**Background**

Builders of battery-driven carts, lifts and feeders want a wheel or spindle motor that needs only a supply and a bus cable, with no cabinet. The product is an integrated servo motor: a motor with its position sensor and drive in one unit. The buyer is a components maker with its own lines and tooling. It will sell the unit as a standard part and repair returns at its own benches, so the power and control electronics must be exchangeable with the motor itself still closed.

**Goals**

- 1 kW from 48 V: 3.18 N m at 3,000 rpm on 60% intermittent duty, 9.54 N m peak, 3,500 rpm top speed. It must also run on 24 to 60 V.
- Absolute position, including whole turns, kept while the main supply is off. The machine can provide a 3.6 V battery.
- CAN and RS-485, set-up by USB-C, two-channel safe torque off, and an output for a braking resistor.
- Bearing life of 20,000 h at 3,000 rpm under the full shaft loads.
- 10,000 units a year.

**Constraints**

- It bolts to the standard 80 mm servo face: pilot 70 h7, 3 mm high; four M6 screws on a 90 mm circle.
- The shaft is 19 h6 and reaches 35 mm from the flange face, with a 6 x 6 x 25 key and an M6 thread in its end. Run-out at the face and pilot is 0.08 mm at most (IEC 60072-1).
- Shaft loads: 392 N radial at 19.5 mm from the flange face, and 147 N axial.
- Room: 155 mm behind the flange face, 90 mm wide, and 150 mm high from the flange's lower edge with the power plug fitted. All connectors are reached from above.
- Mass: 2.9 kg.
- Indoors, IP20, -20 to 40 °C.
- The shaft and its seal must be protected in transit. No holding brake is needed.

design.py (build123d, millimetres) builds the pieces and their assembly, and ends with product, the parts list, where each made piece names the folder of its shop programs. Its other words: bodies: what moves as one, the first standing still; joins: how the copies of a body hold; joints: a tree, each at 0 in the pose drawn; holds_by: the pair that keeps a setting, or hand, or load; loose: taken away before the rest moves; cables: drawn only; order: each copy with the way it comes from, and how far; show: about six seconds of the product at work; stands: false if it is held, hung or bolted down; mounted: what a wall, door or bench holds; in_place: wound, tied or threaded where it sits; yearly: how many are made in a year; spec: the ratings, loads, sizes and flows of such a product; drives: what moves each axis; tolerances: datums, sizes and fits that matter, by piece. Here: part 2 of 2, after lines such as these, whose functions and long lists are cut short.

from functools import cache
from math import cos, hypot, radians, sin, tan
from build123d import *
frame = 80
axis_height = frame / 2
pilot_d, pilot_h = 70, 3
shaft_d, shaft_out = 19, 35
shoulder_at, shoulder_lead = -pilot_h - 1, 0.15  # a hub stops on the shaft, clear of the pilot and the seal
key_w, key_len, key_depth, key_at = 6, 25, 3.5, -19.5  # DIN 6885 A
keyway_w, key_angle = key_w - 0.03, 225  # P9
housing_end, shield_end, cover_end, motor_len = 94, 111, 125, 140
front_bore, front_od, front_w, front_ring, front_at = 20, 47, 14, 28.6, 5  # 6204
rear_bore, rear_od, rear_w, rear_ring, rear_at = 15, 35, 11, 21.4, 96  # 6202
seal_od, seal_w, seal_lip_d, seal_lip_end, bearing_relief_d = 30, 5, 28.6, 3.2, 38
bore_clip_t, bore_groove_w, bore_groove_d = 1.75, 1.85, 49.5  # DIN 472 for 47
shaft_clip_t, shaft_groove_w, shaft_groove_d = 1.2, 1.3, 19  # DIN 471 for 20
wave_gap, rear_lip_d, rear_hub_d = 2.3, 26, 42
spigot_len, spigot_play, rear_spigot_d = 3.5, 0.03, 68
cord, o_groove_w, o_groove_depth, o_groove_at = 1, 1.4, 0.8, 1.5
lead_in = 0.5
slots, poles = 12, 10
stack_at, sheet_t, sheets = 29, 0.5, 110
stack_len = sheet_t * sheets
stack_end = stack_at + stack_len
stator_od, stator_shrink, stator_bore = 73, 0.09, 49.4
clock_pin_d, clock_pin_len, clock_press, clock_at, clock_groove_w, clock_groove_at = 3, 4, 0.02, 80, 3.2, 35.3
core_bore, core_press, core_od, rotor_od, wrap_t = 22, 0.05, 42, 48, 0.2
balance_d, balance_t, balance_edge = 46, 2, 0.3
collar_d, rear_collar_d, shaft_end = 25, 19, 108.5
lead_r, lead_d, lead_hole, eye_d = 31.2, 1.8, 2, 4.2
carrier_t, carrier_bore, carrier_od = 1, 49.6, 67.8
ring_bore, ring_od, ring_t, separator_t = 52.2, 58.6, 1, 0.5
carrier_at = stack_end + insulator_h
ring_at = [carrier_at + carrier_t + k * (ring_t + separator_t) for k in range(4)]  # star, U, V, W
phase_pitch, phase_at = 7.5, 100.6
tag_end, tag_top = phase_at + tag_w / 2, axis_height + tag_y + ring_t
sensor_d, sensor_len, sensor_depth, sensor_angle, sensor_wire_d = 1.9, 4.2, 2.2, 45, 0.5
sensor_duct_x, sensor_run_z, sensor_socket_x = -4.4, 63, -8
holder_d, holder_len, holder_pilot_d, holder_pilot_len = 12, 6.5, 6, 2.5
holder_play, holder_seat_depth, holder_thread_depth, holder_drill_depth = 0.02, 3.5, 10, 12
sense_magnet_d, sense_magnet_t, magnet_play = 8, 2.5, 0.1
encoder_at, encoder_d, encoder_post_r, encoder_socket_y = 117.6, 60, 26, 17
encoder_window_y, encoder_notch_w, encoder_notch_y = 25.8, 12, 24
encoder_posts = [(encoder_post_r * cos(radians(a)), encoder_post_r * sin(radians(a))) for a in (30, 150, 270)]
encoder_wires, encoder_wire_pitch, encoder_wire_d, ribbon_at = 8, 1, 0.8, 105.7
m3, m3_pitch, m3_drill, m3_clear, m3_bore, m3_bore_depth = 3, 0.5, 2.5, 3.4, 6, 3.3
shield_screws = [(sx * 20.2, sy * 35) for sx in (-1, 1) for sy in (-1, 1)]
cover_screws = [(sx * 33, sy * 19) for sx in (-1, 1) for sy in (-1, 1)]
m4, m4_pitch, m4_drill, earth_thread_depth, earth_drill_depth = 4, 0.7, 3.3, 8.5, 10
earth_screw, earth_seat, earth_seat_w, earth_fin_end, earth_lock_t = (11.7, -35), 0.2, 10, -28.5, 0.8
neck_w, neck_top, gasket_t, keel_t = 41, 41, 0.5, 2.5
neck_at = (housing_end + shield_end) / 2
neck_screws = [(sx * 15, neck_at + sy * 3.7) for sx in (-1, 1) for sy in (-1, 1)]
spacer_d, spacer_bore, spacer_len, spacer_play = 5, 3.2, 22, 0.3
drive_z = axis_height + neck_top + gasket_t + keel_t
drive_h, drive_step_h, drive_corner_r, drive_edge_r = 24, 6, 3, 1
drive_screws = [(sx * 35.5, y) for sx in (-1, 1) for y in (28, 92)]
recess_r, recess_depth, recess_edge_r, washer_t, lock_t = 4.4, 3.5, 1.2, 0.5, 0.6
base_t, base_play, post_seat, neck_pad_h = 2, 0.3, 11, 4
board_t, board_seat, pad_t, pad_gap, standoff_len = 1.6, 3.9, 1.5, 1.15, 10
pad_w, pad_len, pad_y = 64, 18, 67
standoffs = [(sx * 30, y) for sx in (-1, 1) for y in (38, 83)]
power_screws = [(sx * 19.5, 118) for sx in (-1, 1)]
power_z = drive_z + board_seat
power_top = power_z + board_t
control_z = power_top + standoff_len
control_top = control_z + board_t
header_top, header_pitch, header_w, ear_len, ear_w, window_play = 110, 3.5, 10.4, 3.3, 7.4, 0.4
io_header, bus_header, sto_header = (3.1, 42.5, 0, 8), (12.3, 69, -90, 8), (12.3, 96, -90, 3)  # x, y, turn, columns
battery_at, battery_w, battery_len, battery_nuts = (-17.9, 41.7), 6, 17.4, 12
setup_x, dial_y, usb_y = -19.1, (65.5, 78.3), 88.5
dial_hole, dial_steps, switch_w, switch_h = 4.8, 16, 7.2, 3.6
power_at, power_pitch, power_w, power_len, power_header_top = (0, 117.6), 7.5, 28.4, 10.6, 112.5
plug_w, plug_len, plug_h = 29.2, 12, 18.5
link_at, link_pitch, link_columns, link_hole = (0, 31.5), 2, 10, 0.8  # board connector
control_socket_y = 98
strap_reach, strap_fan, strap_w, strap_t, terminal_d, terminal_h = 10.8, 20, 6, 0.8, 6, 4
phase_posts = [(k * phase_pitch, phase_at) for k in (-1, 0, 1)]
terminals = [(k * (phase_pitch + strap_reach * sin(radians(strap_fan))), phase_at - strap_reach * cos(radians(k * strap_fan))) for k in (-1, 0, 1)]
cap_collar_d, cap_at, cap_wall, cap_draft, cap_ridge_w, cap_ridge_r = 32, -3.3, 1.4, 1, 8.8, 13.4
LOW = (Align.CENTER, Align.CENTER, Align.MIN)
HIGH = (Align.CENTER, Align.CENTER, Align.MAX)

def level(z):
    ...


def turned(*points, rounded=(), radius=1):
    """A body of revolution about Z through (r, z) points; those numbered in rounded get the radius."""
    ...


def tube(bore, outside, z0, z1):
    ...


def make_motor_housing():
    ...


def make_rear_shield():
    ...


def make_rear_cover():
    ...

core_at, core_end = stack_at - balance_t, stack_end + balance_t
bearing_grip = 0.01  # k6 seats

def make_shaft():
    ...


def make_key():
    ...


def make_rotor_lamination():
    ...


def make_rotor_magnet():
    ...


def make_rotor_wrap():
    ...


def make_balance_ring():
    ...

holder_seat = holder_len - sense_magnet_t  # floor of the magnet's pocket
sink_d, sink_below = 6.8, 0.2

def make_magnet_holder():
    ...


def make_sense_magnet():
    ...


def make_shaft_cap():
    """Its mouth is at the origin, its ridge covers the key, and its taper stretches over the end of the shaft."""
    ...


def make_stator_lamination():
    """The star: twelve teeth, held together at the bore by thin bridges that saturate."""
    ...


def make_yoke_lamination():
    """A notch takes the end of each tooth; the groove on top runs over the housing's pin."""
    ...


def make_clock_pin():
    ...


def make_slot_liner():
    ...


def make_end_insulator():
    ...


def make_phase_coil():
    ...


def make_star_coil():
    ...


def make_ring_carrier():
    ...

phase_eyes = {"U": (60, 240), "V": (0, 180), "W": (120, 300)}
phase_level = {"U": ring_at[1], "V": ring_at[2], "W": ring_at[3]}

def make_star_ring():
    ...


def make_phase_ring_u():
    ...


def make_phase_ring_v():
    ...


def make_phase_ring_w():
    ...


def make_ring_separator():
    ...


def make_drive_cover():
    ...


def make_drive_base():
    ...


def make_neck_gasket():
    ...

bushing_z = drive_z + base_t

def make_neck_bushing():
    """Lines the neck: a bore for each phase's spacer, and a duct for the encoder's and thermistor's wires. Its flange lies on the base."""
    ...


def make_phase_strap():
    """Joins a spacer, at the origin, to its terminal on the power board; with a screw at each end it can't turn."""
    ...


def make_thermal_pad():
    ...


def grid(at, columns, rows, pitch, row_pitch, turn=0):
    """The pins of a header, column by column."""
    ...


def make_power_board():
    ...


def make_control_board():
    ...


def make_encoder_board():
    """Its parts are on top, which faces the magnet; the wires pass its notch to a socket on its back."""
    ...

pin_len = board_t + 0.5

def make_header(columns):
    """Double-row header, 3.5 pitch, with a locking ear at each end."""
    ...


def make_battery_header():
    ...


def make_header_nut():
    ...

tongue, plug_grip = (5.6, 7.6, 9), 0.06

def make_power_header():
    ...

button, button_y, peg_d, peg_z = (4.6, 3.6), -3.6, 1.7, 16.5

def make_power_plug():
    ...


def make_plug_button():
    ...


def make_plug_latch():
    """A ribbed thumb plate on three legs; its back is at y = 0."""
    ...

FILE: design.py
def make_plug_peg():
    with BuildPart() as peg:
        with Locations((0, 0.3, 0)):
            Cylinder(peg_d / 2, 1, rotation=(90, 0, 0))
    return peg.part


dial_d, dial_sink = 4.2, 2


def make_address_switch():
    with BuildPart() as switch:
        Box(switch_w, switch_w, switch_h, align=LOW)
        with Locations(level(switch_h)):
            Cylinder(dial_d / 2 + 0.02, dial_sink, align=HIGH, mode=Mode.SUBTRACT)
    return switch.part


def make_address_dial():
    with BuildPart() as dial:
        Cylinder(dial_d / 2, 4.4, align=LOW)
        with Locations(level(4.4)):
            Box(3, 0.7, 1, align=HIGH, mode=Mode.SUBTRACT)
    return dial.part


def make_usb_socket():
    """USB Type-C receptacle, upright: opening 8.34 x 2.56, tongue 6.69 x 0.7."""
    with BuildPart() as socket:
        with BuildSketch():
            SlotOverall(8.94, 3.26)
        extrude(amount=6.8)
        with BuildSketch(level(0.6)):
            SlotOverall(8.34, 2.56)
        extrude(amount=6.2, mode=Mode.SUBTRACT)
        Box(6.69, 0.7, 5.1, align=LOW)
    return socket.part


link_body, link_base = (link_columns * link_pitch, 2 * link_pitch), 4


def make_link_header():
    with BuildPart() as header:
        Box(*link_body, link_base, align=LOW)
        with Locations((0, 0, -pin_len)), GridLocations(link_pitch, link_pitch, link_columns, 2):
            Box(0.5, 0.5, pin_len + link_base + 4, align=LOW)
    return header.part


def make_link_socket():
    height = standoff_len - link_base - 0.3
    with BuildPart() as socket:
        Box(*link_body, height, align=HIGH)
        with GridLocations(link_pitch, link_pitch, link_columns, 2):
            Box(0.5, 0.3, pin_len, align=LOW)
            with Locations((0, 0, -height)):
                Box(0.5, 0.5, 4.5, align=LOW, mode=Mode.SUBTRACT)
    return socket.part


wire_socket, wire_plug = (10, 2.9, 4.3), (9, 2, 5)  # JST SH, 8 poles; the mouth is on top
wire_socket_floor = 1.3


def make_wire_socket(poles=encoder_wires):
    less = (encoder_wires - poles) * encoder_wire_pitch
    with BuildPart() as socket:
        Box(wire_socket[0] - less, *wire_socket[1:], align=LOW)
        with Locations(level(wire_socket_floor)):
            Box(wire_plug[0] - less, *wire_plug[1:], align=LOW, mode=Mode.SUBTRACT)
    return socket.part


def make_wire_plug(poles=encoder_wires):
    less = (encoder_wires - poles) * encoder_wire_pitch
    with BuildPart() as plug:
        with Locations(level(wire_socket_floor)):
            Box(wire_plug[0] - less + plug_grip, *wire_plug[1:], align=LOW)
    return plug.part


def make_winding_thermistor():
    """Its collar rests on the ring carrier, and its tip lies between two coils."""
    r, seat = sensor_d / 2, sensor_depth + carrier_t
    return turned((0, 0), (r, 0), (r, seat), (r + 0.35, seat), (r + 0.35, sensor_len), (0, sensor_len))


def make_phase_terminal():
    return tube(m3, terminal_d, 0, terminal_h)


def make_phase_spacer():
    return tube(spacer_bore, spacer_d, 0, spacer_len)


tag_nut = (5.5, 5.5, 2.4)


def make_tag_nut():
    with BuildPart() as nut:
        Box(*tag_nut, align=HIGH)
        Cylinder(m3 / 2, tag_nut[2], align=HIGH, mode=Mode.SUBTRACT)
    return nut.part


stud_len, standoff_thread = 6, 6


def make_standoff():
    with BuildPart() as standoff:
        with BuildSketch():
            RegularPolygon(2.5, 6, major_radius=False)
        extrude(amount=standoff_len)
        Cylinder(m3 / 2, stud_len, align=HIGH)
        with Locations(level(standoff_len)):
            Cylinder(m3 / 2, standoff_thread, align=HIGH, mode=Mode.SUBTRACT)
    return standoff.part


def make_cap_screw(length, d=m3):
    head, key = {m3: (5.5, 2.5), m4: (7, 3)}[d]
    with BuildPart() as screw:
        add(turned((0, -length), (0.385 * d, -length), (d / 2, 0.12 * d - length), (d / 2, 0), (head / 2, 0), (head / 2, 0.9 * d), (0.45 * head, d), (0, d)))
        with BuildSketch(level(d)):
            RegularPolygon(key / 2, 6, major_radius=False)
        extrude(amount=-0.55 * d, mode=Mode.SUBTRACT)
    return screw.part


def make_sunk_screw(length):
    with BuildPart() as screw:
        add(turned((0, -length), (1.15, -length), (1.5, 0.36 - length), (1.5, -1.86), (3.36, 0), (0, 0)))
        with BuildSketch():
            RegularPolygon(1, 6, major_radius=False)
        extrude(amount=-1.1, mode=Mode.SUBTRACT)
    return screw.part


def make_bearing_ring(bore, parting, outside, width, inner):
    """The outer ring is drawn with the row of balls, which runs in the inner ring's groove."""
    gap = 0 if inner else 0.1
    r, half, groove = parting / 2 + gap, 0.2 * width - gap, 0.06 * width
    row = [(r, 0), (r, width / 2 - half), (r - groove, width / 2 - half + groove), (r - groove, width / 2 + half - groove), (r, width / 2 + half), (r, width)]
    rim = (bore if inner else outside) / 2
    return turned((rim, 0), *row, (rim, width))


def make_washer():
    return tube(3.2, 7, 0, washer_t)


def make_lock_washer(bore=3.1, outside=5.1, thickness=lock_t):
    with BuildPart() as washer:
        add(tube(bore, outside, 0, thickness))
        Box(outside, 0.4, thickness, align=(Align.MIN, Align.CENTER, Align.MIN), mode=Mode.SUBTRACT)
    return washer.part


def make_o_ring(bore):
    with BuildPart() as ring:
        Torus((bore + cord) / 2, cord / 2)
    return ring.part


def make_shaft_seal():
    """Lip seal to DIN 3760, open toward the bearing; its rubber jacket is 0.2 larger than the seat."""
    bore, rim = front_bore / 2, (seal_od + 0.2) / 2
    return turned((bore + 0.8, 0), (rim, 0), (rim, seal_w), (rim - 1.2, seal_w), (rim - 1.2, 1.4), (bore + 1.8, 1.4), (bore + 1.8, 4.2), (bore + 0.5, 4.2), (bore - 0.15, 3.2), (bore + 0.8, 1.4))


def make_circlip(groove_d, free_d, thickness, shift):
    """A tapered ring that lies in its groove at groove_d, with a gap and two plier holes."""
    with BuildPart() as clip:
        with BuildSketch():
            inside = free_d < groove_d
            with Locations((0, 0) if inside else (shift, 0)):
                Circle(max(groove_d, free_d) / 2)
            with Locations((-shift, 0) if inside else (0, 0)):
                Circle(min(groove_d, free_d) / 2, mode=Mode.SUBTRACT)
            eye = -groove_d / 2 + (3 if inside else -1.6)
            with Locations((eye, 0)), GridLocations(1, 9 if inside else 4.6, 1, 2):
                Circle(2.4 if inside else 1.8)
                Circle(1 if inside else 0.8, mode=Mode.SUBTRACT)
            Rectangle(frame, 5 if inside else 1.2, align=(Align.MAX, Align.CENTER), mode=Mode.SUBTRACT)
        extrude(amount=thickness)
    return clip.part


def make_wave_washer():
    """Two turns, crest to crest, drawn as fitted between the outer ring and the shield."""
    strip, rim = 0.4, rear_od / 2 - 0.3
    wave = [(x, (wave_gap / 2 - strip) * (k % 2) + (0.02 if k % 2 else -0.02)) for k, mid in enumerate((-rim, -rim / 2, 0, rim / 2, rim)) for x in (mid - 1.5, mid + 1.5)]
    turn = wave + [(x, z + strip) for x, z in reversed(wave)]
    with BuildPart() as washer:
        with BuildSketch(Plane.XZ):
            Polygon(*turn, align=None)
            Polygon(*[(x, wave_gap - z) for x, z in reversed(turn)], align=None)
        extrude(amount=rim, both=True)
        add(tube(rear_lip_d + 2, 2 * rim, -1, wave_gap + 1), mode=Mode.INTERSECT)
    return washer.part


# ---------------------------------------------------------------- assembly

MOTOR = Plane((0, 0, axis_height), x_dir=(-1, 0, 0), z_dir=(0, 1, 0)).location
ROTOR = MOTOR * Rot(0, 0, key_angle)
ENCODER = MOTOR * Pos(0, 0, encoder_at + board_t) * Rot(0, 180, 0)
PLUG = Pos(*power_at, power_header_top)
ENCODER_SOCKET = ENCODER * Pos(0, encoder_socket_y - wire_socket[2] / 2, -wire_socket[1] / 2) * Rot(-90, 0, 0)
TEETH = [MOTOR * Pos(0, 0, stack_at + stack_len / 2) * Rot(0, 0, k * 360 / slots) for k in range(slots)]
CONTROL_SOCKET = Pos(0, control_socket_y - wire_socket[2] / 2, control_top + wire_socket[1] / 2) * Rot(-90, 0, 0)
front_bearing, rear_bearing = (front_bore, front_ring, front_od, front_w), (rear_bore, rear_ring, rear_od, rear_w)
recess_z = drive_z + drive_h - recess_depth
strap_z = power_top + terminal_h

if __name__ == "__main__":
    phase_screw, long_screw, cover_screw, neck_screw, short_screw = (make_cap_screw(length) for length in (30, 20, 16, 12, 6))
    stator_sheet, yoke_sheet, rotor_sheet, magnet = make_stator_lamination(), make_yoke_lamination(), make_rotor_lamination(), make_rotor_magnet()
    liner, phase_coil, star_coil = make_slot_liner(), make_phase_coil(), make_star_coil()
    insulator, balance_ring, separator, long_header = make_end_insulator(), make_balance_ring(), make_ring_separator(), make_header(8)
    standoff, washer, lock_washer, strap, terminal = make_standoff(), make_washer(), make_lock_washer(), make_phase_strap(), make_phase_terminal()
    assembly = Compound(children=[
        MOTOR * make_motor_housing(),  # Motor housing-1
        MOTOR * make_rear_shield(),  # Rear shield-1
        MOTOR * make_rear_cover(),  # Rear cover-1
        *[MOTOR * Pos(0, 0, stack_at + k * sheet_t) * stator_sheet for k in range(sheets)],  # Stator lamination
        *[MOTOR * Pos(0, 0, stack_at + k * sheet_t) * yoke_sheet for k in range(sheets)],  # Yoke lamination
        MOTOR * Pos(0, clock_groove_at + 0.15, clock_at) * Rot(-90, 0, 0) * make_clock_pin(),  # Stator pin-1
        *[tooth * Rot(turn, 0, 0) * liner for tooth in TEETH for turn in (0, 180)],  # Slot liner
        MOTOR * Pos(0, 0, stack_at) * Rot(180, 0, 0) * insulator,  # End insulator-1
        MOTOR * Pos(0, 0, stack_end) * insulator,  # End insulator-2
        *[tooth * phase_coil for tooth in TEETH[::2]],  # Stator winding
        *[tooth * star_coil for tooth in TEETH[1::2]],  # Stator winding, star end
        MOTOR * Pos(0, 0, carrier_at) * make_ring_carrier(),  # Ring carrier-1
        MOTOR * Rot(0, 0, sensor_angle) * Pos(lead_r, 0, carrier_at - sensor_depth) * make_winding_thermistor(),  # Winding thermistor-1
        MOTOR * Pos(0, 0, ring_at[0]) * make_star_ring(),  # Star ring-1
        MOTOR * Pos(0, 0, phase_level["U"]) * make_phase_ring_u(),  # Phase ring U-1
        MOTOR * Pos(0, 0, phase_level["V"]) * make_phase_ring_v(),  # Phase ring V-1
        MOTOR * Pos(0, 0, phase_level["W"]) * make_phase_ring_w(),  # Phase ring W-1
        *[MOTOR * Pos(0, 0, z + ring_t) * separator for z in ring_at[:3]],  # Ring separator
        *[Pos(x, y, tag_top - ring_t) * make_tag_nut() for x, y in phase_posts],  # Tag nut
        ROTOR * make_shaft(),  # Shaft-1
        ROTOR * Pos(shaft_d / 2 - key_depth, 0, key_at) * make_key(),  # Key-1
        ROTOR * Pos(0, 0, cap_at) * make_shaft_cap(),  # Shaft cap-1
        *[ROTOR * Pos(0, 0, stack_at + k * sheet_t) * rotor_sheet for k in range(sheets)],  # Rotor lamination
        *[ROTOR * Pos(0, 0, stack_at) * Rot(0, 0, k * 360 / poles) * magnet for k in range(poles)],  # Rotor magnet
        ROTOR * Pos(0, 0, stack_at) * make_rotor_wrap(),  # Rotor wrap-1
        *[ROTOR * Pos(0, 0, z) * balance_ring for z in (core_at, stack_end)],  # Balance ring
        ROTOR * Pos(0, 0, front_at) * make_bearing_ring(*front_bearing, True),  # Front bearing inner ring-1
        MOTOR * Pos(0, 0, front_at) * make_bearing_ring(*front_bearing, False),  # Front bearing outer ring-1
        ROTOR * Pos(0, 0, rear_at) * make_bearing_ring(*rear_bearing, True),  # Rear bearing inner ring-1
        MOTOR * Pos(0, 0, rear_at) * make_bearing_ring(*rear_bearing, False),  # Rear bearing outer ring-1
        ROTOR * Pos(0, 0, front_at - shaft_clip_t) * make_circlip(shaft_groove_d, 23, shaft_clip_t, 0.6),  # Shaft circlip-1
        MOTOR * Pos(0, 0, front_at + front_w) * make_circlip(bore_groove_d, 42.6, bore_clip_t, 0.9),  # Bore circlip-1
        MOTOR * Pos(0, 0, -pilot_h) * make_shaft_seal(),  # Shaft seal-1
        MOTOR * Pos(0, 0, rear_at + rear_w) * make_wave_washer(),  # Wave washer-1
        MOTOR * Pos(0, 0, housing_end - o_groove_at) * make_o_ring(stator_od - 2 * cord),  # Housing O-ring-1
        MOTOR * Pos(0, 0, shield_end + o_groove_at) * make_o_ring(rear_spigot_d - 2 * cord),  # Cover O-ring-1
        *[MOTOR * Pos(x, y, shield_end - m3_bore_depth) * long_screw for x, y in shield_screws],  # Shield screw
        *[MOTOR * Pos(x, y, cover_end) * long_screw for x, y in cover_screws],  # Rear cover screw
        MOTOR * Pos(*earth_screw, cover_end - earth_seat) * make_lock_washer(4.1, 6.5, earth_lock_t),  # Earth washer-1
        MOTOR * Pos(*earth_screw, cover_end - earth_seat + earth_lock_t) * make_cap_screw(8, m4),  # Earth screw-1
        ROTOR * Pos(0, 0, shaft_end) * make_magnet_holder(),  # Magnet holder-1
        ROTOR * Pos(0, 0, shaft_end + holder_seat - sink_below - 0.04) * make_sunk_screw(12),  # Holder screw, thread lock-1
        ROTOR * Pos(0, 0, shaft_end + holder_seat) * make_sense_magnet(),  # Encoder magnet-1
        ENCODER * make_encoder_board(),  # Encoder board-1
        ENCODER_SOCKET * make_wire_socket(),  # Encoder socket-1
        CONTROL_SOCKET * make_wire_socket(),  # Feedback socket-1
        Pos(sensor_socket_x, 0, 0) * CONTROL_SOCKET * make_wire_socket(2),  # Thermistor socket-1
        Pos(sensor_socket_x, 0, 0) * CONTROL_SOCKET * make_wire_plug(2),  # Thermistor plug-1
        *[place * make_wire_plug() for place in (ENCODER_SOCKET, CONTROL_SOCKET)],  # Encoder plug
        *[MOTOR * Pos(x, y, encoder_at + board_t) * short_screw for x, y in encoder_posts],  # Encoder screw, thread lock
        Pos(0, neck_at, axis_height + neck_top) * make_neck_gasket(),  # Neck gasket-1
        Pos(0, 0, drive_z) * make_drive_base(),  # Drive base-1
        *[Pos(x, y, drive_z + neck_pad_h) * neck_screw for x, y in neck_screws],  # Neck screw, thread lock
        Pos(0, 0, bushing_z) * make_neck_bushing(),  # Neck bushing-1
        Pos(0, pad_y, power_z - pad_gap) * make_thermal_pad(),  # Thermal pad-1
        Pos(0, 0, power_z) * make_power_board(),  # Power board-1
        Pos(*power_at, power_top) * make_power_header(),  # Power header-1
        Pos(*link_at, power_top) * make_link_header(),  # Link header-1
        *[Pos(x, y, power_top) * terminal for x, y in terminals],  # Phase terminal
        *[Pos(x, y, tag_top) * make_phase_spacer() for x, y in phase_posts],  # Phase spacer
        *[Pos(k * phase_pitch, phase_at, strap_z) * Rot(0, 0, k * strap_fan) * strap for k in (-1, 0, 1)],  # Phase strap
        *[Pos(x, y, strap_z + strap_t) * lock_washer for x, y in terminals + phase_posts],  # Lug washer
        *[Pos(x, y, strap_z + strap_t + lock_t) * short_screw for x, y in terminals],  # Lug screw
        *[Pos(x, y, strap_z + strap_t + lock_t) * phase_screw for x, y in phase_posts],  # Phase screw
        *[Pos(x, y, power_top) * standoff for x, y in standoffs],  # Standoff
        *[Pos(x, y, power_top) * short_screw for x, y in power_screws],  # Power board screw, thread lock
        Pos(0, 0, control_z) * make_control_board(),  # Control board-1
        Pos(*link_at, control_z) * make_link_socket(),  # Link socket-1
        Pos(*io_header[:2], control_top) * Rot(0, 0, io_header[2]) * long_header,  # IO header-1
        Pos(*bus_header[:2], control_top) * Rot(0, 0, bus_header[2]) * long_header,  # Bus header-1
        Pos(*sto_header[:2], control_top) * Rot(0, 0, sto_header[2]) * make_header(sto_header[3]),  # STO header-1
        Pos(*battery_at, control_top) * make_battery_header(),  # Battery header-1
        *[Pos(x, y, header_top) * make_header_nut() for x, y in grid(battery_at, 2, 1, battery_nuts, 0, 90)],  # Battery header nut
        *[Pos(setup_x, y, control_top) * make_address_switch() for y in dial_y],  # Address switch
        *[Pos(setup_x, y, control_top + switch_h - dial_sink) * make_address_dial() for y in dial_y],  # Address dial
        Pos(setup_x, usb_y, control_top) * make_usb_socket(),  # USB socket-1
        *[Pos(x, y, control_top) * short_screw for x, y in standoffs],  # Control board screw, thread lock
        Pos(0, 0, drive_z) * make_drive_cover(),  # Drive cover-1
        *[Pos(x, y, recess_z) * washer for x, y in drive_screws],  # Washer
        *[Pos(x, y, recess_z + washer_t) * lock_washer for x, y in drive_screws],  # Lock washer
        *[Pos(x, y, recess_z + washer_t + lock_t) * cover_screw for x, y in drive_screws],  # Drive cover screw
        PLUG * make_power_plug(),  # Power plug-1
        *[PLUG * Pos(x, y, plug_h) * make_plug_button() for x, y in grid((0, button_y), 4, 1, power_pitch, 0)],  # Plug button
        PLUG * Pos(0, -plug_len / 2, 0) * make_plug_latch(),  # Plug latch-1
        *[PLUG * Pos(k * power_pitch, -plug_len / 2, peg_z) * make_plug_peg() for k in (-1, 1)],  # Plug peg
    ])


def copies(name, count):
    return [f"{name}-{k + 1}" for k in range(count)]


def put(names, way=None, travel=None):
    """One step of the order."""
    step = {"put": [names] if isinstance(names, str) else names}
    return step if way is None else {**step, "from": way, "travel": travel}


def made(folder, material, finish, **more):
    return {"folder": folder, "material": material, "finish": finish, **more}


def bought(name, material, finish, grams, **more):
    return {"bought": name, "material": material, "finish": finish, "grams": grams, **more}


def thread(z0, z1, male=False):
    return {"male": male, "d": m3, "pitch": m3_pitch, "from": [0, 0, z0], "to": [0, 0, z1]}


def radial(angle):
    """The way out from the motor's axis."""
    return [-cos(radians(angle)), 0, sin(radians(angle))]


def lined_coil(k):
    """The coil of tooth k takes its two liners through its window."""
    angle, along = k * 360 / slots, lambda way, length: [length * v for v in way]
    return {"group": f"coil {k + 1}", "steps": [put(coils[k]), *[
        {"put": [liners[2 * k + n]], "path": [along(radial(angle + side), 5.5), along(radial(angle), 8)]} for n, side in enumerate((-90, 90))]]}


def fit(d, z, size, **more):
    """A round face about a piece's own axis."""
    return {"at": [0, 0, z], "d": d, "size": size, **more}


def face_at(r, z, place):
    return {"at": [0, -r, z], "place": place}


FRONT, REAR, UP, DOWN = [0, -1, 0], [0, 1, 0], [0, 0, 1], [0, 0, -1]
BLACK = "#26282a paint"
PLUG_UNIT = "spring-clamp plug, 4 poles, 7.5 pitch, 41 A, with latch"
BATTERY_UNIT = "header, 2 poles, 3.5 pitch, with threaded flanges"
SWITCH_UNIT = "rotary code switch, 16 steps, 7.2 square, with detent"
COIL = "self-bonding enamelled copper winding wire, class F, 2 x 0.85, 13 turns a tooth"
stator_sheets, yoke_sheets, rotor_sheets = (copies(f"{name} lamination", sheets) for name in ("Stator", "Yoke", "Rotor"))
windings, star_windings = copies("Stator winding", slots // 2), copies("Stator winding, star end", slots // 2)
coils = [coil for pair in zip(windings, star_windings) for coil in pair]
magnets, liners = copies("Rotor magnet", poles), copies("Slot liner", 2 * slots)
ring_stack = ["Star ring-1", "Ring separator-1", "Phase ring U-1", "Ring separator-2", "Phase ring V-1", "Ring separator-3", "Phase ring W-1"]
control_ports = ["IO header-1", "Bus header-1", "STO header-1", "USB socket-1", "Feedback socket-1", "Thermistor socket-1"]
power_ports = ["Power header-1", "Link header-1", *copies("Phase terminal", 3)]
plug_parts = ["Power plug-1", "Plug latch-1", *copies("Plug button", 4), *copies("Plug peg", 2)]
wire_x = [(k - (encoder_wires - 1) / 2) * encoder_wire_pitch for k in range(encoder_wires)]
wire_colours = ["white", "blue", "green", "yellow", "orange", "brown", "black", "red"]
plug_out = wire_socket_floor + wire_plug[2]
wire_bend = 3
encoder_plug_at = (encoder_at + board_t + wire_socket[1] / 2, axis_height + encoder_socket_y - wire_socket[2] / 2 + plug_out)
control_plug_at = (control_socket_y - wire_socket[2] / 2 + plug_out, control_top + wire_socket[1] / 2)
window_z, bow = axis_height + encoder_window_y, 3.5
wire_way = [(encoder_plug_at, UP), ((encoder_plug_at[0], window_z + bow - wire_bend), UP), ((encoder_plug_at[0] - wire_bend, window_z + bow), FRONT),
            ((ribbon_at + wire_bend, window_z), FRONT), ((ribbon_at, window_z + wire_bend), UP), ((ribbon_at, strap_z), UP),
            ((ribbon_at + bow, control_plug_at[1] + 1 - wire_bend), UP), ((ribbon_at + bow - wire_bend, control_plug_at[1] + 1), FRONT), (control_plug_at, FRONT)]
sensor_x, sensor_z = -lead_r * cos(radians(sensor_angle)), axis_height + lead_r * sin(radians(sensor_angle))
sensor_run_at = ribbon_at - 2 * wire_bend  # the thermistor's wires cross behind the rings, then go up the duct beside the encoder's
sensor_ways = [[
    ([sensor_x, carrier_at - sensor_depth + sensor_len, sensor_z - k], REAR), ([sensor_x, sensor_run_at - wire_bend, sensor_z - k], REAR),
    ([sensor_x + wire_bend, sensor_run_at, sensor_z - k], [1, 0, 0]), ([sensor_duct_x - wire_bend, sensor_run_at, sensor_run_z - k], [1, 0, 0]),
    ([sensor_duct_x, ribbon_at - wire_bend, sensor_run_z - k], REAR), ([sensor_duct_x, ribbon_at + k, sensor_run_z + wire_bend], UP),
    ([sensor_duct_x, ribbon_at + k, strap_z], UP), *[([sensor_socket_x + k, y, z], way) for (y, z), way in wire_way[-3:]]] for k in (-0.5, 0.5)]
spigot_land = (o_groove_at + o_groove_w / 2 + spigot_len - lead_in) / 2
top_rpm = 3500

product = {
    "name": "Integrated servo motor, 80 mm flange, 1 kW, 48 V",
    "yearly": 10000,
    "pieces": {
        "Motor housing": made("motor_housing", "aluminium A380", BLACK),
        "Rear shield": made("rear_shield", "aluminium A380", BLACK),
        "Rear cover": made("rear_cover", "aluminium A380", BLACK),
        "Drive base": made("drive_base", "aluminium A380", BLACK),
        "Drive cover": made("drive_cover", "aluminium A380", BLACK),
        "Shaft": made("shaft", "steel C45", "steel"),
        "Shaft cap": made("shaft_cap", "LDPE", "#fbbf4a plastic", flexible=True),
        "Rotor lamination": made("rotor_lamination", "electrical steel M400-50A", "steel"),
        "Stator lamination": made("stator_lamination", "electrical steel M400-50A", "steel"),
        "Yoke lamination": made("yoke_lamination", "electrical steel M400-50A", "steel"),
        "Balance ring": made("balance_ring", "brass C360", "brass"),
        "Magnet holder": made("magnet_holder", "brass C360", "brass"),
        "Slot liner": made("slot_liner", "PET", "white plastic", flexible=True),  # class F laminate of PET film between fleeces
        "End insulator": made("end_insulator", "PPS-GF40", "black plastic"),
        "Ring carrier": made("ring_carrier", "PPS-GF40", "black plastic"),
        "Star ring": made("star_ring", "copper", "copper"),
        "Phase ring U": made("phase_ring_u", "copper", "copper"),
        "Phase ring V": made("phase_ring_v", "copper", "copper"),
        "Phase ring W": made("phase_ring_w", "copper", "copper"),
        "Ring separator": made("ring_separator", "PET", "white plastic"),
        "Phase strap": made("phase_strap", "copper", "tin"),
        "Neck bushing": made("neck_bushing", "PBT-GF30 V0", "black plastic"),
        "Neck gasket": made("neck_gasket", "card", "#5d7a5a plastic"),  # rubber-bound gasket fibre
        "Thermal pad": made("thermal_pad", "silicone", "#7fa6c9 plastic"),  # soft and ceramic-filled, 3 W/(m K)
        "Power board": made("power_board", "FR4", "green"),
        "Control board": made("control_board", "FR4", "green"),
        "Encoder board": made("encoder_board", "FR4", "green"),
        "Stator winding": bought(COIL, "copper", "copper", 19),
        "Stator winding, star end": bought(COIL, "copper", "copper", 19),
        "Stator pin": {"bought": "ISO2338 3x4"},
        "Rotor magnet": bought("NdFeB N45SH arc magnet, R21 to R24, 31 degrees, 54.4 long", "steel", "nickel", 14.5),
        "Rotor wrap": bought("aramid roving in epoxy", "fabric", "#c9a93c plastic", 2.3),
        "Encoder magnet": bought("diametral NdFeB magnet 8 x 2.5", "steel", "nickel", 1),
        "Key": bought("parallel key DIN 6885 A 6x6x25", "steel C45", "steel", 6.7),
        "Front bearing inner ring": {"bought": "BEARING 6204"},
        "Front bearing outer ring": {"bought": "BEARING 6204"},
        "Rear bearing inner ring": {"bought": "BEARING 6202"},
        "Rear bearing outer ring": {"bought": "BEARING 6202"},
        "Shaft circlip": bought("circlip DIN 471 20x1.2", "spring steel", "blackened steel", 1.3, flexible=True),
        "Bore circlip": bought("circlip DIN 472 47x1.75", "spring steel", "blackened steel", 6.1, flexible=True),
        "Wave washer": bought("bearing preload wave washer 28 x 34.4 x 0.4, two turns crest to crest, three waves, free height 4.1, 50 N as fitted", "spring steel", "blackened steel", 2, flexible=True),
        "Shaft seal": bought("lip seal DIN 3760 20x30x5 NBR", "rubber NBR", "black rubber", 3),
        "Housing O-ring": {"bought": "ORING 71x1"},
        "Cover O-ring": {"bought": "ORING 66x1"},
        "Shield screw": {"bought": "ISO4762 M3x20"},
        "Rear cover screw": {"bought": "ISO4762 M3x20"},
        "Drive cover screw": {"bought": "ISO4762 M3x16", "finish": "#55544e steel"},
        "Neck screw, thread lock": {"bought": "ISO4762 M3x12"},
        "Holder screw, thread lock": {"bought": "ISO10642 M3x12"},
        "Phase screw": {"bought": "ISO4762 M3x30"},
        "Earth screw": {"bought": "ISO4762 M4x8"},
        "Earth washer": bought("light spring washer GB/T 859 M4, pressed flat", "spring steel", "#55544e steel", 0.12),
        **{name: {"bought": "ISO4762 M3x6"} for name in ("Encoder screw, thread lock", "Lug screw", "Power board screw, thread lock", "Control board screw, thread lock")},
        "Washer": {"bought": "ISO7089 M3", "finish": "#55544e steel"},
        **{name: bought("light spring washer GB/T 859 M3, pressed flat", "spring steel", "#55544e steel", 0.06) for name in ("Lock washer", "Lug washer")},
        "Standoff": bought("hexagon standoff M3 x 10, male and female, with thread lock on its stud", "brass C360", "brass", 1.8, threads=[thread(0, -stud_len, True), thread(standoff_len, standoff_len - standoff_thread)]),
        "Phase terminal": bought("solder-on power terminal M3, 50 A", "brass C360", "tin", 0.7, threads=[thread(terminal_h, 0)]),
        "Phase spacer": bought("round spacer 3.2 x 5 x 22, tinned brass", "brass C360", "tin", 2.2),
        "Tag nut": bought("square solder nut M3, 5.5 x 2.4, tinned brass", "brass C360", "tin", 0.5, threads=[thread(0, -tag_nut[2])]),
        "Power header": bought("upright header, 4 poles, 7.5 pitch, 41 A", "PA6 V0", "black plastic", 10),
        "Power plug": bought(PLUG_UNIT, "PA6 V0", "black plastic", 16),
        "Plug button": bought(PLUG_UNIT, "PA6 V0", "#ff9a2e plastic", 0.1),
        "Plug latch": bought(PLUG_UNIT, "PA6 V0", "#ff9a2e plastic", 0.4),
        "Plug peg": bought(PLUG_UNIT, "PA6 V0", "#ff9a2e plastic", 0.01),
        "IO header": bought("upright header, 2 x 8 poles, 3.5 pitch, black", "PA6 V0", "black plastic", 4),
        "Bus header": bought("upright header, 2 x 8 poles, 3.5 pitch, purple", "PA6 V0", "#c47ad0 plastic", 4),
        "STO header": bought("upright header, 2 x 3 poles, 3.5 pitch, yellow", "PA6 V0", "#f3f26e plastic", 2),
        "Battery header": bought(BATTERY_UNIT, "PA6 V0", "black plastic", 1),
        "Battery header nut": bought(BATTERY_UNIT, "brass C360", "brass", 0.2),
        "Address switch": bought(SWITCH_UNIT, "PA6 V0", "black plastic", 0.3),
        "Address dial": bought(SWITCH_UNIT, "PA6 V0", "dark grey plastic", 0.1),
        "USB socket": bought("USB-C receptacle, upright", "stainless steel 304", "steel", 0.7),
        "Link header": bought("board-to-board header, 2 x 10 poles, 2.0 pitch, keyed", "PA6 V0", "black plastic", 0.9),
        "Link socket": bought("board-to-board socket, 2 x 10 poles, 2.0 pitch, keyed", "PA6 V0", "black plastic", 0.9),
        "Encoder socket": bought("JST SH socket, 8 poles, side entry", "PA6 V0", "white plastic", 0.2),
        "Feedback socket": bought("JST SH socket, 8 poles, side entry", "PA6 V0", "white plastic", 0.2),
        "Encoder plug": bought("JST SH plug, 8 poles, keyed", "PA6 V0", "white plastic", 0.1),
        "Winding thermistor": bought("NTC thermistor, 10k, for class F windings, in a collared sleeve 1.9 x 4.2, with two wires", "PPS-GF40", "black plastic", 0.03),
        "Thermistor socket": bought("JST SH socket, 2 poles, side entry", "PA6 V0", "white plastic", 0.1),
        "Thermistor plug": bought("JST SH plug, 2 poles, keyed", "PA6 V0", "white plastic", 0.05),
    },
    "bodies": {
        "stator": ["Motor housing-1"],
        "rotor": ["Shaft-1", "Key-1", *rotor_sheets, *magnets, "Rotor wrap-1", *copies("Balance ring", 2), "Front bearing inner ring-1", "Rear bearing inner ring-1",
                  "Shaft circlip-1", "Magnet holder-1", "Holder screw, thread lock-1", "Encoder magnet-1"],
        "cap": ["Shaft cap-1"],
        "dial S1": ["Address dial-1"],
        "dial S2": ["Address dial-2"],
    },
    "joins": [
        *[[a, b, "glue"] for stack in (stator_sheets, yoke_sheets, rotor_sheets) for a, b in zip(stack, stack[1:])],  # self-bonding varnish
        *[[star, yoke, "press"] for star, yoke in zip(stator_sheets, yoke_sheets)],
        *[[sheet, "Motor housing-1", "press"] for sheet in yoke_sheets],  # shrunk into the heated housing
        ["Stator pin-1", "Motor housing-1", "press"],
        *[[part, "Shaft-1", "press"] for part in (*rotor_sheets, *copies("Balance ring", 2), "Front bearing inner ring-1", "Rear bearing inner ring-1", "Key-1")],
        *[[magnet, "Balance ring-1", "glue"] for magnet in magnets],  # each magnet is bonded along the whole stack, from this ring on
        *[["Rotor wrap-1", magnet, "glue"] for magnet in magnets],
        ["Encoder magnet-1", "Magnet holder-1", "glue"],
        *[[liner, coils[k // 2], "glue"] for k, liner in enumerate(liners)],
        ["End insulator-1", stator_sheets[0], "glue"], ["End insulator-2", stator_sheets[-1], "glue"], ["Ring carrier-1", "End insulator-2", "glue"],
        *[[coil, end, "glue"] for coil in coils for end in copies("End insulator", 2)],
        *[[a, b, "glue"] for a, b in zip(["Ring carrier-1", *ring_stack], ring_stack)],
        ["Winding thermistor-1", "Ring carrier-1", "glue"],  # the resin also fills the room between its tip and the coils
        *[[coil, part, "solder"] for coil, neighbour in zip(star_windings, windings) for part in (neighbour, "Star ring-1")],
        *[[windings[angle // 60], f"Phase ring {phase}-1", "solder"] for phase, eyes in phase_eyes.items() for angle in eyes],
        *[[nut, f"Phase ring {phase}-1", "solder"] for nut, phase in zip(copies("Tag nut", 3), "WVU")],
        ["Shaft circlip-1", "Shaft-1", "snap"], ["Bore circlip-1", "Motor housing-1", "snap"], ["Shaft seal-1", "Motor housing-1", "press"],
        *[[part, "Control board-1", "solder"] for part in (*control_ports, "Battery header-1", *copies("Address switch", 2), "Link socket-1")],
        *[[part, "Power board-1", "solder"] for part in power_ports],
        ["Encoder socket-1", "Encoder board-1", "solder"],
        ["Encoder plug-1", "Encoder socket-1", "press"], ["Encoder plug-2", "Feedback socket-1", "press"],
        ["Thermistor plug-1", "Thermistor socket-1", "press"],
        ["Power plug-1", "Power header-1", "press"],  # its contacts grip and its own latch locks it
    ],
    "joints": [
        {"name": "shaft", "type": "hinge", "on": "stator", "moves": "rotor", "at": [0, 0, axis_height], "axis": FRONT},
        {"name": "cap", "type": "slide", "on": "rotor", "moves": "cap", "at": [0, cap_at, axis_height], "axis": FRONT, "range": [0, 45], "loose": True, "holds_by": ["Shaft cap-1", "Shaft-1"]},
        *[{"name": f"address S{k + 1}", "type": "hinge", "on": "stator", "moves": f"dial S{k + 1}", "at": [setup_x, y, control_top + switch_h], "axis": UP,
           "holds_by": [f"Address dial-{k + 1}", f"Address switch-{k + 1}"]} for k, y in enumerate(dial_y)],
    ],
    # 0.14 N m an ampere, with the flux that the star's bridges take: rated torque (S3, 60%) at 23 A and peak at 70 A rms; 3,000 rpm rated, 3,500 at most, from 48 V.
    "drives": [{"joint": "shaft", "by": ["Stator winding-1", "Rotor wrap-1"], "rated": 3.18, "peak": 9.54, "speed": top_rpm * 6, "brake": False}],

    # Rails: 48 V bus (24 to 60 V, 24 A) from X5 to the bridge, the chopper and the 12 V converter on the power board;
    #   the machine fuses it (32 A, slow), wires the plug of X5, and earths the housing at the screw between the rear fins;
    #   12 V, 0.5 A to the chopper's driver and, by the link connector, to the control board, where the 24 V logic supply from X3A joins it;
    #   gate supply, 12 V, 0.02 A, back from the control board's STO switch to the bridge's three drivers;
    #   3.3 V, 0.5 A from the control board's converter to the logic and the encoder, and 0.05 A from a regulator on the power board to the current amplifiers;
    #   3.6 V battery from X3D to the turn counter, through two diodes, so that it gives current only while the 3.3 V is off.
    # Motor: three half bridges (100 V, 100 A peak), each by a copper strap and a brass spacer through the neck to the tag of its phase ring.
    #   One thermistor reads the winding's heat and another the bridge's; the controller also works out each phase's heat from its current.
    #   It cuts the current back from 130 °C in the winding and off at 145 °C, and stops the motor if a thermistor wire breaks.
    #   The winding's thermistor has two wires to the control board, drawn up through the neck as the shield goes on; their plug passes the duct first.
    # Encoder: SPI of the controller, by eight wires (3.3 V, ground, battery, clock, two data lines, two selects).
    #   They are laid in the shield on the bench, pass the bushing's duct, and are plugged in at each end once that board is screwed down.
    # Stop: STO channel A of X4 blocks all six gate signals, and channel B cuts the gate supply; the controller only reads them, through 100k.
    #   Each is off at 11 V or less and on from 15 V. They, the other inputs and the logic supply bear reversed wires.
    # Braking resistor: chopper output on X5. There is no brake and no fan.
    "cables": [
        *[{"d": encoder_wire_d, "finish": f"{colour} rubber", "through": [["stator", [x, y, z], way] for (y, z), way in wire_way]} for x, colour in zip(wire_x, wire_colours)],
        *[{"d": sensor_wire_d, "finish": "white rubber", "through": [["stator", at, way] for at, way in sensor_way]} for sensor_way in sensor_ways]],
    "order": [
        put("Motor housing-1"), put("Stator pin-1", UP, 6),
        *[lined_coil(k) for k in range(slots)],
        {"group": "yoke", "steps": [put(yoke_sheets[0]), *[put(sheet, REAR, 5) for sheet in yoke_sheets[1:]]]},
        {"group": "stator", "steps": [
            put(stator_sheets[0]), *[put(sheet, REAR, 5) for sheet in stator_sheets[1:]],
            put("End insulator-1", FRONT, 10), put("End insulator-2", REAR, 10),
            *[put(f"@coil {k + 1}", radial(k * 360 / slots), 10) for k in range(slots)], put("@yoke", FRONT, 65),
            *[put(part, REAR, 15) for part in ("Ring carrier-1", *ring_stack)], put("Winding thermistor-1", REAR, 15), put(copies("Tag nut", 3), REAR, 8)]},
        {"group": "core", "steps": [put(rotor_sheets[0]), *[put(sheet, REAR, 5) for sheet in rotor_sheets[1:]]]},
        {"group": "rotor", "steps": [
            put("Shaft-1"), *[put(part, REAR, 90) for part in ("Balance ring-1", "@core")],
            *[put(magnet, radial(key_angle + k * 360 / poles), 10) for k, magnet in enumerate(magnets)], put("Balance ring-2", REAR, 30),
            {"put": ["Rotor wrap-1"], "in_place": "wound"},
            put(["Rear bearing inner ring-1", "Rear bearing outer ring-1"], REAR, 15)]},
        put("@stator", REAR, 75),  # the bearing follows through the stator's bore, once the housing has cooled
        put(["Front bearing inner ring-1", "Front bearing outer ring-1"], REAR, 105), put("Bore circlip-1", REAR, 90),
        put("@rotor", REAR, 145), put("Shaft circlip-1", FRONT, 42), put("Shaft seal-1", FRONT, 40),
        {"group": "shield", "steps": [put("Rear shield-1"), put("Housing O-ring-1", FRONT, 6), put("Cover O-ring-1", REAR, 8), put("Wave washer-1", FRONT, 20)]},
        put("@shield", REAR, 22), put(copies("Shield screw", 4), REAR, 26),
        put("Magnet holder-1", REAR, 14), put("Holder screw, thread lock-1", REAR, 20), put("Encoder magnet-1", REAR, 8),
        {"group": "encoder", "steps": [put("Encoder board-1"), put("Encoder socket-1", REAR, 5)]},
        put("@encoder", REAR, 10), put(copies("Encoder screw, thread lock", 3), REAR, 8), put("Encoder plug-1", UP, 4),
        put("Rear cover-1", REAR, 15), put(copies("Rear cover screw", 4), REAR, 38), put("Earth washer-1", REAR, 18), put("Earth screw-1", REAR, 24),
        put("Neck gasket-1", UP, 5), put("Drive base-1", UP, 8), put(copies("Neck screw, thread lock", 4), UP, 17), put("Neck bushing-1", UP, 28), put("Thermal pad-1", UP, 6),
        {"group": "power", "steps": [put("Power board-1"), put(power_ports, UP, 5)]},
        put("@power", UP, 8), put([*copies("Standoff", 4), *copies("Power board screw, thread lock", 2)], UP, 10),
        put(copies("Phase spacer", 3), UP, 25), put(copies("Phase strap", 3), UP, 10), put(copies("Lug washer", 6), UP, 10),
        put([*copies("Lug screw", 3), *copies("Phase screw", 3)], UP, 32),
        {"group": "control", "steps": [
            put("Control board-1"), *[put(port, UP, 12) for port in control_ports], put(["Battery header-1", *copies("Battery header nut", 2)], UP, 12),
            put([*copies("Address switch", 2), *copies("Address dial", 2)], UP, 5), put("Link socket-1", DOWN, 5)]},
        put("@control", UP, 22), put(copies("Control board screw, thread lock", 4), UP, 10), put(["Encoder plug-2", "Thermistor plug-1"], REAR, 4),
        put("Drive cover-1", UP, 32),  # onto a film of thermal compound on the base's bare walls
        *[put(copies(name, 4), UP, 25) for name in ("Washer", "Lock washer", "Drive cover screw")],  # the washers come captive on their screws
        put("Key-1", radial(key_angle), 6), put("Shaft cap-1", FRONT, 35), put(plug_parts, UP, 12),
    ],
    "show": [{"move": {"cap": 45}, "seconds": 1}, {"move": {"address S1": 90, "address S2": 180}, "seconds": 0.8},
             {"move": {"shaft": 1080}, "seconds": 2.5, "steady": True}, {"move": {"shaft": 720}, "seconds": 1}, {"move": {"cap": 0}, "seconds": 1}],
    # The housing's bores stand within 0.03 of the pilot and square to the flange, for the 0.08 run-out of IEC 60072-1.
    # The faces that set the wave washer's gap leave it 38 to 56 N.
    # The punched sizes leave the rotor's core 0.02 to 0.09 tight on the shaft, and the yoke 0.04 to 0.17 tight in the housing.
    "tolerances": {
        "Motor housing": {"general": "ISO 2768-mK", "datums": [[0, frame / 2 - 2, 0], [pilot_d / 2, 0, -pilot_h / 2]], "features": [
            fit(pilot_d, -pilot_h / 2, "h7"), fit(seal_od, 0, "H8", position=0.05), fit(front_od, front_at + front_w / 2, "H7", position=0.03),
            fit(stator_od, stack_at + stack_len / 2, "JS7", position=0.03), {"at": [0, frame / 2 - 2, clock_at], "d": clock_pin_d - clock_press, "size": "H7"},
            face_at(front_od / 2 - 2, front_at, 0.04), face_at(bore_groove_d / 2 - 0.6, front_at + front_w + bore_groove_w, 0.04), face_at(stator_od / 2 + 1, housing_end, 0.05)]},
        "Rear shield": {"general": "ISO 2768-mK", "datums": [[0, 2 - frame / 2, housing_end], [(stator_od - spigot_play) / 2, 0, housing_end - spigot_land]], "features": [
            fit(stator_od - spigot_play, housing_end - spigot_land, "h7"), fit(rear_od, rear_at + rear_w / 2, "H7", position=0.03), fit(rear_spigot_d - spigot_play, shield_end + spigot_land, "h8"),
            fit(stator_od - 2 * o_groove_depth, housing_end - o_groove_at, "JS9"), fit(rear_spigot_d - 2 * o_groove_depth, shield_end + o_groove_at, "JS9"),
            face_at(rear_od / 2 - 2, rear_at + rear_w + wave_gap, 0.05)]},
        "Rear cover": {"general": "ISO 2768-mK", "features": [fit(rear_spigot_d, shield_end + 2, "H8")]},
        "Shaft": {"general": "ISO 2768-mK", "datums": [[0, 1 - collar_d / 2, front_at + front_w], [0, (front_bore + bearing_grip) / 2, front_at + front_w / 2]], "features": [
            fit(shaft_d, shoulder_at - 1.5, "h6", position=0.02),
            fit(front_bore + bearing_grip, front_at + front_w / 2, [-0.008, 0.005], ra=0.4), fit(rear_bore + bearing_grip, rear_at + 2, [-0.009, 0.002], position=0.02),  # 20 and 15 k6
            fit(core_bore + core_press, stack_at + stack_len / 2, [-0.009, 0.004]), fit(holder_pilot_d, shaft_end - 1.5, "H8", position=0.03),  # 22 u6
            {"at": [shaft_d / 2 - 2, 0, key_at + (key_len - key_w) / 2], "d": keyway_w, "size": [-0.012, 0.018]},  # 6 P9
            face_at(rear_bore / 2 + 1, rear_at, 0.05)]},
        "Balance ring": {"general": "ISO 2768-mK", "features": [fit(core_bore, balance_t / 2, "H7")]},
        "Magnet holder": {"general": "ISO 2768-mK", "features": [fit(holder_pilot_d - holder_play, -1, "h8"), fit(sense_magnet_d + magnet_play, holder_len - 1, "JS9")]},
        "Rotor lamination": {"general": "ISO 2768-fH", "features": [fit(core_bore, sheet_t / 2, [-0.04, 0.02])]},
        "Yoke lamination": {"general": "ISO 2768-fH", "features": [fit(stator_od + stator_shrink, sheet_t / 2, [-0.03, 0.06])]},
        "Stator lamination": {"general": "ISO 2768-fH", "features": [fit(stator_bore, sheet_t / 2, [-0.04, 0.04])]},
    },
    "stands": False,
    "mounted": ["Motor housing-1"],
    "spec": {
        "size": [frame, motor_len + shaft_out + cap_wall, None], "grams": 2900, "volts": 48, "watts": 1000, "ip": 20, "rpm": top_rpm, "celsius": [-20, 40], "ambient": 40,
        "mates": [["Motor housing-1", "PCD 90"], ["Shaft-1", "M6"]],
        "loads": [{"on": "Shaft-1", "newtons": 392, "way": DOWN, "at": [0, key_at, axis_height]}, {"on": "Shaft-1", "newtons": 147, "way": REAR, "at": [0, -shaft_out, axis_height]},
                  {"joint": "shaft", "newton_metres": 9.54}],
    },
}
